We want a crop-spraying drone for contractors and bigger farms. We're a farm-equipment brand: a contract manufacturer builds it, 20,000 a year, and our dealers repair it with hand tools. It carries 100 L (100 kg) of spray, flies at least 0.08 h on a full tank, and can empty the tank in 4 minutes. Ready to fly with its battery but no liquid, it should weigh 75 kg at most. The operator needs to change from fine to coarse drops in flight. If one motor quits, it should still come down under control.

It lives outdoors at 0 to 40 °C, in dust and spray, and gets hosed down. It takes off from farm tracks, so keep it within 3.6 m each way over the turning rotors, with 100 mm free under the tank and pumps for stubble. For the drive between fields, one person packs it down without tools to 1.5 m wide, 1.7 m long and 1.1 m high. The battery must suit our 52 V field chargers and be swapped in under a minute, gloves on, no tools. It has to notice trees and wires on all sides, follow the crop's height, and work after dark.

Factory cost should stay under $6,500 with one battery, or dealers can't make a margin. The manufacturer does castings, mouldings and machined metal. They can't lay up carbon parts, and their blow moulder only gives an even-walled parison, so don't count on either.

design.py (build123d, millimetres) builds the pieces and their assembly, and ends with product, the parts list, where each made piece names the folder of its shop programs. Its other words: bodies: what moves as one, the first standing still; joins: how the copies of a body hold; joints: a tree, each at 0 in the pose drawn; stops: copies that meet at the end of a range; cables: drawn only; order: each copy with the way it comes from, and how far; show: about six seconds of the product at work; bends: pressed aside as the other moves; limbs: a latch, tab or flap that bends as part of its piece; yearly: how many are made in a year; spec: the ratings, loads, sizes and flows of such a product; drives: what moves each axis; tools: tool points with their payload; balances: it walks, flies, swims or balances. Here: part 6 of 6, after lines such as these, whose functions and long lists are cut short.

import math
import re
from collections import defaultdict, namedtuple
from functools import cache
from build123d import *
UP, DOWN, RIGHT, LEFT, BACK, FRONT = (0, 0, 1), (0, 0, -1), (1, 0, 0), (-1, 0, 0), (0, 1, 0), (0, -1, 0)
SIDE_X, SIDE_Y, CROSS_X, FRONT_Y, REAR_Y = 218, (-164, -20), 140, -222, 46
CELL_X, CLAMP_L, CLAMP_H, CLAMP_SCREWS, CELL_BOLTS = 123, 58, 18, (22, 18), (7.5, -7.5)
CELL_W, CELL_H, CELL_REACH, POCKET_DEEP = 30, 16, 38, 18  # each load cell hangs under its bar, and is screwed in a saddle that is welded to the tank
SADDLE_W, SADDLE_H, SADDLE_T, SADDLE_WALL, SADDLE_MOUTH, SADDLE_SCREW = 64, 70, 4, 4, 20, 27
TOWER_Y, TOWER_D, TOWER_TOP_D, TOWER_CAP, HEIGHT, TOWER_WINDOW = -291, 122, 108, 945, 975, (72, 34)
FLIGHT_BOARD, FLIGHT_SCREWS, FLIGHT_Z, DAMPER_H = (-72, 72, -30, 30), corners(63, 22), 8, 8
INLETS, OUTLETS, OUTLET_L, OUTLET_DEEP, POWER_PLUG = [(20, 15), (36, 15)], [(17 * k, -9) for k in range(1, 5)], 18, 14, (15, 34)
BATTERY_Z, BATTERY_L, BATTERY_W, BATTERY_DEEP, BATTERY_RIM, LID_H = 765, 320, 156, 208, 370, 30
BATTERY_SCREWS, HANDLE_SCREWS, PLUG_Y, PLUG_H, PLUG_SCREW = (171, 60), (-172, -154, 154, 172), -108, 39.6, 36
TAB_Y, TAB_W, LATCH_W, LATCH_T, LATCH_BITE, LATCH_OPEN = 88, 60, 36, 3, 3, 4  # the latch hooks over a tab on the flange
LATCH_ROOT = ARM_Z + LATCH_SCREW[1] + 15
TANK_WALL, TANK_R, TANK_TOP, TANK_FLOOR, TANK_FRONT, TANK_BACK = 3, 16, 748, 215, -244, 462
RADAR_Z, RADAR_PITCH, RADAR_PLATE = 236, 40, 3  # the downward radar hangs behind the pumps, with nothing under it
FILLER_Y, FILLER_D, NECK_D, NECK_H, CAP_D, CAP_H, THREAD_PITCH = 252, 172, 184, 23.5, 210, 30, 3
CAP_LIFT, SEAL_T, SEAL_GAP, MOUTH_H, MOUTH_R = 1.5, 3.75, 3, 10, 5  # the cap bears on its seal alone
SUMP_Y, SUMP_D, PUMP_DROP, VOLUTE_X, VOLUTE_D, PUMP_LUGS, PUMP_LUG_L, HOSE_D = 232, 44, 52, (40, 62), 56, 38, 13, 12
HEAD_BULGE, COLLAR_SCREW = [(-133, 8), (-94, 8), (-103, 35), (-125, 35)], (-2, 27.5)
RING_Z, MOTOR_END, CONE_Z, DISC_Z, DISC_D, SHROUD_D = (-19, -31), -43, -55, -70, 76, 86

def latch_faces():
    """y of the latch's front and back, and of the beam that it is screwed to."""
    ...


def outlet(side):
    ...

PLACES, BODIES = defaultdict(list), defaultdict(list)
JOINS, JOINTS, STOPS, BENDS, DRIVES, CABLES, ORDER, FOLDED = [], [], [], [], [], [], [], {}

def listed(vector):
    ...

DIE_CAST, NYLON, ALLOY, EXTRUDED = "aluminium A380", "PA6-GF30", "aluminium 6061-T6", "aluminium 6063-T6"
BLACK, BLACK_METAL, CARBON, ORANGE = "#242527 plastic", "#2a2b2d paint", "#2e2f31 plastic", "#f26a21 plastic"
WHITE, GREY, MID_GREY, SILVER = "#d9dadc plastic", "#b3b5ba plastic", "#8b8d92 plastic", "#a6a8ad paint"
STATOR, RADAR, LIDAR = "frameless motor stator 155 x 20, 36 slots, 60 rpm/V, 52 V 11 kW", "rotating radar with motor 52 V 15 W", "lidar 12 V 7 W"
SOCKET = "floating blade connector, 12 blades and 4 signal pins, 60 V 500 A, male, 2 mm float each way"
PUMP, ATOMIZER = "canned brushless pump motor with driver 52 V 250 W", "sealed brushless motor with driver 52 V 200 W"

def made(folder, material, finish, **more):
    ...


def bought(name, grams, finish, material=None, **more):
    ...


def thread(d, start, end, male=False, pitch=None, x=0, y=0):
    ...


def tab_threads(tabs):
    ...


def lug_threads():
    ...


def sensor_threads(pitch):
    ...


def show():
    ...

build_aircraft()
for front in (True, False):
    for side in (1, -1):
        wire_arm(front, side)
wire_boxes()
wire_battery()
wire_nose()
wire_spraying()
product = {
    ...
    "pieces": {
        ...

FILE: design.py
        "Rear tee": made("rear_tee", ALLOY, BLACK_METAL),
        "Front bar": made("front_bar", ALLOY, BLACK_METAL),
        "Rear bar": made("rear_bar", ALLOY, BLACK_METAL),
        "Foot": made("foot", "rubber EPDM", "black rubber"),
        "Bar clamp": made("bar_clamp", DIE_CAST, BLACK_METAL),
        "Load cell": bought("shear beam load cell 30 x 16, 200 kg", 80, BLACK_METAL, "aluminium 7075-T6", threads=[thread(5, 0, CELL_H, y=SADDLE_SCREW)]),
        "Tank saddle": made("tank_saddle", "HDPE", WHITE),
        "Cable tie": bought("cable tie 4.8 x 200", 1, BLACK, "PA6", flexible=True),
        "Floodlight": bought("LED floodlight 52 V 40 W", 120, BLACK, threads=[thread(5, 0, -14, x=u) for u in CELL_BOLTS]),
        "Nose cover": made("nose_cover", "ASA", GREY),
        "Chin tray": made("chin_tray", "ASA", GREY),
        "Grommet": bought("cable grommet for a 20 mm hole", 2, "black rubber", "rubber EPDM"),
        "Deck cover": made("deck_cover", "ASA", GREY),
        "Lidar": bought(LIDAR, 210, MID_GREY, threads=sensor_threads(40)),
        "Lidar window": bought(LIDAR, 20, "#24406e plastic"),
        "Spotlight": bought("LED spotlight 52 V 30 W", 90, BLACK, threads=sensor_threads(26)),
        "Pilot camera": bought("FPV camera module 5 V", 50, MID_GREY, threads=sensor_threads(40)),
        "Small radar": bought("millimetre-wave radar module 52 V 4 W", 70, MID_GREY, threads=sensor_threads(RADAR_PITCH)),
        "Radio module": bought("radio module 12 V 6 W: 2.4 / 5.8 GHz control and video link with two coaxial sockets, and 4G", 90, MID_GREY),
        "RTK receiver": bought("RTK GNSS receiver with helix antenna, 12 V 1 W, CAN, M8 stud", 55, MID_GREY, threads=[thread(8, 0, -14, True)]),
        "Tower base": made("tower_base", "ASA", MID_GREY),
        "Tower bracket": made("tower_bracket", DIE_CAST, BLACK_METAL),
        "Compression limiter": bought("compression limiter M6, 6.6 x 9 x 2.5", 0.6, "stainless steel", "stainless steel 304"),
        "Cable duct": made("cable_duct", "PVC", MID_GREY),
        "Radome": made("radome", "ASA", MID_GREY),
        "Camera cap": made("camera_cap", "ASA", MID_GREY),
        "Fisheye camera": bought("fisheye camera module 5 V", 6, BLACK),
        "Radar motor": bought(RADAR, 110, BLACK),
        "Radar antenna": bought(RADAR, 190, BLACK),
        "Avionics case": made("avionics_case", DIE_CAST, BLACK_METAL),
        "Avionics gasket": made("avionics_gasket", "foam", "black rubber"),
        "Breather": bought("screw-in membrane vent M6, ePTFE, IP67", 1, BLACK, "PA6", threads=[thread(6, 0, -6, True)]),
        "Board damper": bought("vibration mount 7 x 8, M3 stud and M3 hole", 1.5, BLACK, threads=[thread(3, DAMPER_H, DAMPER_H + 6, True), thread(3, 0, 5.5)]),
        "Vision computer": bought("sealed vision computer 52 V 25 W, with supplies and inputs for five cameras and a lidar", 190, BLACK_METAL),

        "Compass": bought("sealed compass 12 V 0.3 W, CAN", 16, BLACK, threads=lug_threads()),
        "Flight board": made("flight_board", "FR4", "green"),
        "Socket strip": bought("sealed socket strip, 10 keyed ways", 35, BLACK),
        "Power box": made("power_box", "PBT-GF30 V0", BLACK),
        "Power lid": made("power_lid", "PBT-GF30 V0", BLACK),
        "Power gasket": made("power_gasket", "foam", "black rubber"),
        "Bus bar": made("bus_bar", "copper", "tin"),
        "Arm sockets": bought("sealed power socket, 8 keyed ways 60 V 200 A and 2 ways 30 A", 240, BLACK, threads=tab_threads(OUTLETS)),
        "Power plug": bought("sealed single-pole plug 60 V 200 A", 12, BLACK),
        "Fuse holder": bought("sealed holder with blade fuse 80 V 30 A", 14, BLACK),
        "Flight fuse holder": bought("sealed holder with blade fuse 80 V 10 A", 14, BLACK),
        "Battery socket": bought(SOCKET, 130, BLACK, threads=tab_threads(INLETS)),
        "Socket insert": bought(SOCKET, 110, BLACK),
        "Battery plug": bought("sealed blade connector, 12 blades and 4 signal pins, 60 V 500 A, female", 210, BLACK, threads=[thread(4, PLUG_H, PLUG_H - 8, x=s * PLUG_SCREW) for s in (1, -1)]),
        "Battery guide": made("battery_guide", EXTRUDED, BLACK_METAL),
        "Battery latch": made("battery_latch", NYLON, BLACK),
        "Battery case": made("battery_case", "PC-ABS V0", MID_GREY),
        "Cell stack": bought("potted lithium cell stack 14S 52 V 41 Ah with BMS protection, MOSFET switch, pre-charge, CAN, fuse and thermistors", 13300, "aluminium"),
        "Battery lid": made("battery_lid", "PC-ABS V0", GREY),
        "Battery gasket": made("battery_gasket", "foam", "black rubber"),
        "Duct gasket": made("duct_gasket", "foam", "black rubber"),
        "Power button": bought("sealed snap-in push button 12 mm with LED ring, IP67, 24 V 0.1 A", 5, BLACK),
        "Sealing washer": bought("nylon sealing washer M4, 4.1 x 8 x 1", 0.1, BLACK, "PA6"),
        "Battery handle": made("battery_handle", NYLON, MID_GREY),
        "Tank": made("tank", "HDPE", WHITE),
        "Tank lug": made("tank_lug", "HDPE", WHITE),
        "Radar bracket": made("radar_bracket", "HDPE", WHITE),
        "Filler neck": made("filler_neck", "HDPE", WHITE, threads=[thread(NECK_D, 10, NECK_H, True, THREAD_PITCH)]),
        "Tank cap": made("tank_cap", "PP", MID_GREY, threads=[thread(NECK_D, 4, NECK_H - CAP_LIFT, False, THREAD_PITCH)]),
        "Cap seal": made("cap_seal", "rubber EPDM", "black rubber"),
        "Vent knob": made("vent_knob", "PP", ORANGE),
        "Pump manifold": made("pump_manifold", "HDPE", BLACK),
        "Strainer": bought("suction strainer 44 mm, 50 mesh", 12, WHITE, "PP"),
        "Pump motor": bought(PUMP, 380, BLACK),
        "Pump rotor": bought(PUMP, 90, BLACK, threads=[thread(4, -13.8, -3)]),
        "Pump seal": bought("O-ring 52 x 2 FKM", 1, "black rubber", "rubber FKM"),
        "Impeller": made("impeller", "PP-GF30", BLACK),
        "Flow meter": bought("two-channel electromagnetic flow meter 12 V", 320, BLACK, threads=lug_threads()),
        "Level sensor": bought("capacitive level sensor 12 V, M10", 14, BLACK, threads=[thread(10, 0, -17, True)]),
        "Sensor seal": bought("flat sealing washer 10 x 20 x 2 FKM", 1, "black rubber", "rubber FKM"),
        "Hose union": bought("push-in union 12 mm", 9, BLACK, "acetal (POM)"),
        "Hose clip": made("hose_clip", "HDPE", WHITE),
        "Spray box": made("spray_box", "HDPE", BLACK),
        "Spray lid": made("spray_lid", "ASA", BLACK),
        "Spray gasket": made("spray_gasket", "foam", "black rubber"),
        "Spray board": made("spray_board", "FR4", "green"),
        "Boom base": made("boom_base", DIE_CAST, BLACK_METAL),
        "Friction washer": bought("rubber washer 8.4 x 24 x 2, 70 Shore A", 1, "black rubber", "rubber EPDM"),
        "Upper knuckle half": made("knuckle_upper", NYLON, BLACK),
        "Lower knuckle half": made("knuckle_lower", NYLON, BLACK),
        "Boom tube": made("boom_tube", ALLOY, BLACK_METAL),
        "Front head half": made("head_front", NYLON, BLACK),
        "Back head half": made("head_back", NYLON, BLACK),
        "Spray valve": bought("solenoid valve 12 V, 12 mm hose", 70, BLACK),
        "Atomizer motor": bought(ATOMIZER, 230, BLACK, threads=[{**thread(3, 0, 0), "from": [0, s * 20, COLLAR_SCREW[0]], "to": [0, s * 13, COLLAR_SCREW[0]]} for s in (1, -1)]),
        "Atomizer shaft": bought(ATOMIZER, 16, "stainless steel", "stainless steel 316", threads=[thread(4, DISC_Z + 0.3, DISC_Z + 11)]),
        "Atomizer ring": made("atomizer_ring", "TPU", ORANGE),
        "Shroud": made("shroud", NYLON, BLACK),
        "Feed fitting": bought("push-in fitting M10 for 10 mm tube", 5, BLACK, "acetal (POM)", threads=[thread(10, 0, -7.5, True)]),
        "Spray disc": made("spray_disc", "PP-GF30", BLACK),
        "Dowel 6x60": {"bought": "ISO2338 6x60"},
        "E-clip": {"bought": "DIN6799 5"},
        "Magnet": {"bought": "MAGNET 6x3"},
        "Dowel 6x45": {"bought": "ISO2338 6x45"},
        "Fold buffer": {"bought": "FOOT 10x3"},
        "Tube pad": {"bought": "FOOT 10x4"},
        "Clip button": {"bought": "FOOT 10x3"},
        "Clip pad": {"bought": "FOOT 10x4"},
        "Dowel 4x12": {"bought": "ISO2338 4x12"},
        "Button screw M3x6": {"bought": "ISO7380 M3x6 A2", "finish": "blackened steel"},
        "Button screw M3x12": {"bought": "ISO7380 M3x12 A2", "finish": "blackened steel"},
        "Button screw M3x20": {"bought": "ISO7380 M3x20 A2", "finish": "blackened steel"},
        "Button screw M4x8": {"bought": "ISO7380 M4x8 A2", "finish": "blackened steel"},
        "Button screw M4x20": {"bought": "ISO7380 M4x20 A2", "finish": "blackened steel"},
        "Button screw M6x12": {"bought": "ISO7380 M6x12 A2", "finish": "blackened steel"},
        "Button screw with thread lock M5x40": {"bought": "ISO7380 M5x40 A2", "finish": "blackened steel"},
        "Nut M5": {"bought": "ISO10511 M5", "material": "stainless steel 304", "finish": "blackened steel"},
        "Nut M6": {"bought": "ISO10511 M6", "material": "stainless steel 304", "finish": "blackened steel"},
        "Nut M8": {"bought": "ISO10511 M8", "material": "stainless steel 304", "finish": "blackened steel"},
        "Nut M10": {"bought": "ISO10511 M10", "material": "stainless steel 304", "finish": "blackened steel"},
        "Nut M4": {"bought": "ISO10511 M4", "material": "stainless steel 304", "finish": "blackened steel"},
        "Thin nut M5": {"bought": "ISO4035 M5", "material": "stainless steel 304", "finish": "blackened steel"},
        "Washer M5": {"bought": "ISO7089 M5", "material": "stainless steel 304", "finish": "blackened steel"},
        "Screw M4x14": {"bought": "ISO4762 M4x14 A2", "finish": "blackened steel"},
        "Screw M5x45": {"bought": "ISO4762 M5x45 A2", "finish": "blackened steel"},
        "Screw M5x55": {"bought": "ISO4762 M5x55 A2", "finish": "blackened steel"},
        "Screw M5x60": {"bought": "ISO4762 M5x60 A2", "finish": "blackened steel"},
        "Screw M5x25": {"bought": "ISO4762 M5x25 A2", "finish": "blackened steel"},
        "Hexagon screw M5x16": {"bought": "ISO4017 M5x16 10.9", "finish": "zinc steel"},
        "Screw M6x55": {"bought": "ISO4762 M6x55 A2", "finish": "blackened steel"},
        "Screw M6x80": {"bought": "ISO4762 M6x80 A2", "finish": "blackened steel"},
        "Screw M8x45": {"bought": "ISO4762 M8x45 A2", "finish": "blackened steel"},
        "Screw with thread lock M3x8": {"bought": "ISO4762 M3x8 A2", "finish": "blackened steel"},
        "Screw with thread lock M4x8": {"bought": "ISO4762 M4x8 A2", "finish": "blackened steel"},
        "Screw with thread lock M5x12": {"bought": "ISO4762 M5x12 A2", "finish": "blackened steel"},
        "Screw with thread lock M5x16": {"bought": "ISO4762 M5x16 A2", "finish": "blackened steel"},
        "Screw with thread lock M5x45": {"bought": "ISO4762 M5x45 A2", "finish": "blackened steel"},
        "Screw with thread lock M6x10": {"bought": "ISO4762 M6x10 A2", "finish": "blackened steel"},
        "Screw with thread lock M6x16": {"bought": "ISO4762 M6x16 A2", "finish": "blackened steel"},
        "Screw with thread lock M6x35": {"bought": "ISO4762 M6x35 A2", "finish": "blackened steel"},
        "Screw with thread lock M8x16": {"bought": "ISO4762 M8x16 A2", "finish": "blackened steel"},
        "Screw with thread lock M8x20": {"bought": "ISO4762 M8x20 A2", "finish": "blackened steel"},
        "Tapping screw 2.9x9.5": {"bought": "TAPPING 2.9x9.5 A2", "finish": "blackened steel"},
        "Tapping screw 2.9x16": {"bought": "TAPPING 2.9x16 A2", "finish": "blackened steel"},
        "Tapping screw 2.9x25": {"bought": "TAPPING 2.9x25 A2", "finish": "blackened steel"},
        "Tapping screw 4.2x13": {"bought": "TAPPING 4.2x13 A2", "finish": "blackened steel"},
        "Tapping screw 4.2x16": {"bought": "TAPPING 4.2x16 A2", "finish": "blackened steel"},
        "Tapping screw 4.2x22": {"bought": "TAPPING 4.2x22 A2", "finish": "blackened steel"},
    },
    "bodies": dict(BODIES),
    "joins": JOINS,
    "joints": JOINTS,
    "stops": STOPS,
    "bends": BENDS,
    "limbs": [{"name": "battery latch", "of": "Battery latch-1", "box": [[-LATCH_W, 0, LATCH_ROOT], [LATCH_W, REAR_Y, BATTERY_Z + LID_H]],
               "at": [0, latch_faces()[0] + LATCH_T / 2, LATCH_ROOT], "axis": list(LEFT), "range": [0, LATCH_OPEN]}],
    "drives": DRIVES,
    "tools": [{"on": "Tank-1", "at": [0, 150, 450], "payload_kg": 100}],
    "balances": True,
    # 52 V, 535 A in laden hover and 1,820 A for seconds at full thrust: cell stack, BMS switch and fuse, two copper straps a pole, blade connector, bus bars, and a plugged pair of 8 mm leads to each
    # arm's controller; three phase leads from it to each of its two motors (118 A rated, 236 A peak), and 12 V to the arm light. A signal cable from the flight board sets
    # and stops each controller, which takes its ground core through 10 ohms; a second lead from the same plug reaches that arm's lock sensor, which has 3.3 V behind 150 ohms.
    # The pack's plug is dead until its button is pressed with the pack home: the signal pins mate last and part first, and the flight board closes their interlock. The BMS then
    # pre-charges the 8.1 mF on the bus and shuts its switch; the same button cuts all drives. The other two pins take charge, cell voltages, temperature and warnings to the flight board by CAN.
    # Each controller's two bridges switch half a period apart: their ripple is 43 A in laden hover and 118 A at the worst, on 34 hybrid polymer capacitors, so 1.3 and 3.5 A each.
    # 52 V, 18 A behind a 30 A fuse: the spray board feeds two pumps and two atomizers (10 A fuse each) and the rear and downward radars (1 A); its 12 V, 1 A rail works both valves, the
    # flow meter, the level sensor and the compass, and its 3.3 V the load cells. The downward radar's lead shares the compass's socket. Its bus comes down the front leg, by way of the flow meter.
    # 52 V, 3 A behind a 10 A fuse to the flight board, in four branches with a fuse each: the lamps (3 A), the front radar (1 A), the vision computer (1 A), which feeds and
    # reads the five cameras and the lidar and sends its video to the radio, and the board's own rails (1 A): 12 V, 1 A for the radio and both RTK receivers,
    # 5 V and 3.3 V for processor and inertial sensors. Both stub antennas reach the radio module by coaxial leads.
    "cables": CABLES,
    "order": ORDER,
    "show": show(),
    "spec": {"grams": 75000, "size": [None, None, HEIGHT], "volts": 52, "watts": 24000, "run_hours": 0.08, "use": "aircraft, outdoor", "celsius": [0, 40],
             "loads": [{"in": "Pump manifold-1", "bar": 2.8}],  # the pumps against shut valves; the flows below end at the pumps, and have the tank's head
             "flows": [{"of": "water", "bar": 0.05, "in": [0, FILLER_Y, TANK_TOP - 10], "out": listed(outlet(side) + Vector(0, SUMP_Y + 3, TANK_FLOOR)), "bore": 6} for side in (1, -1)]},
}
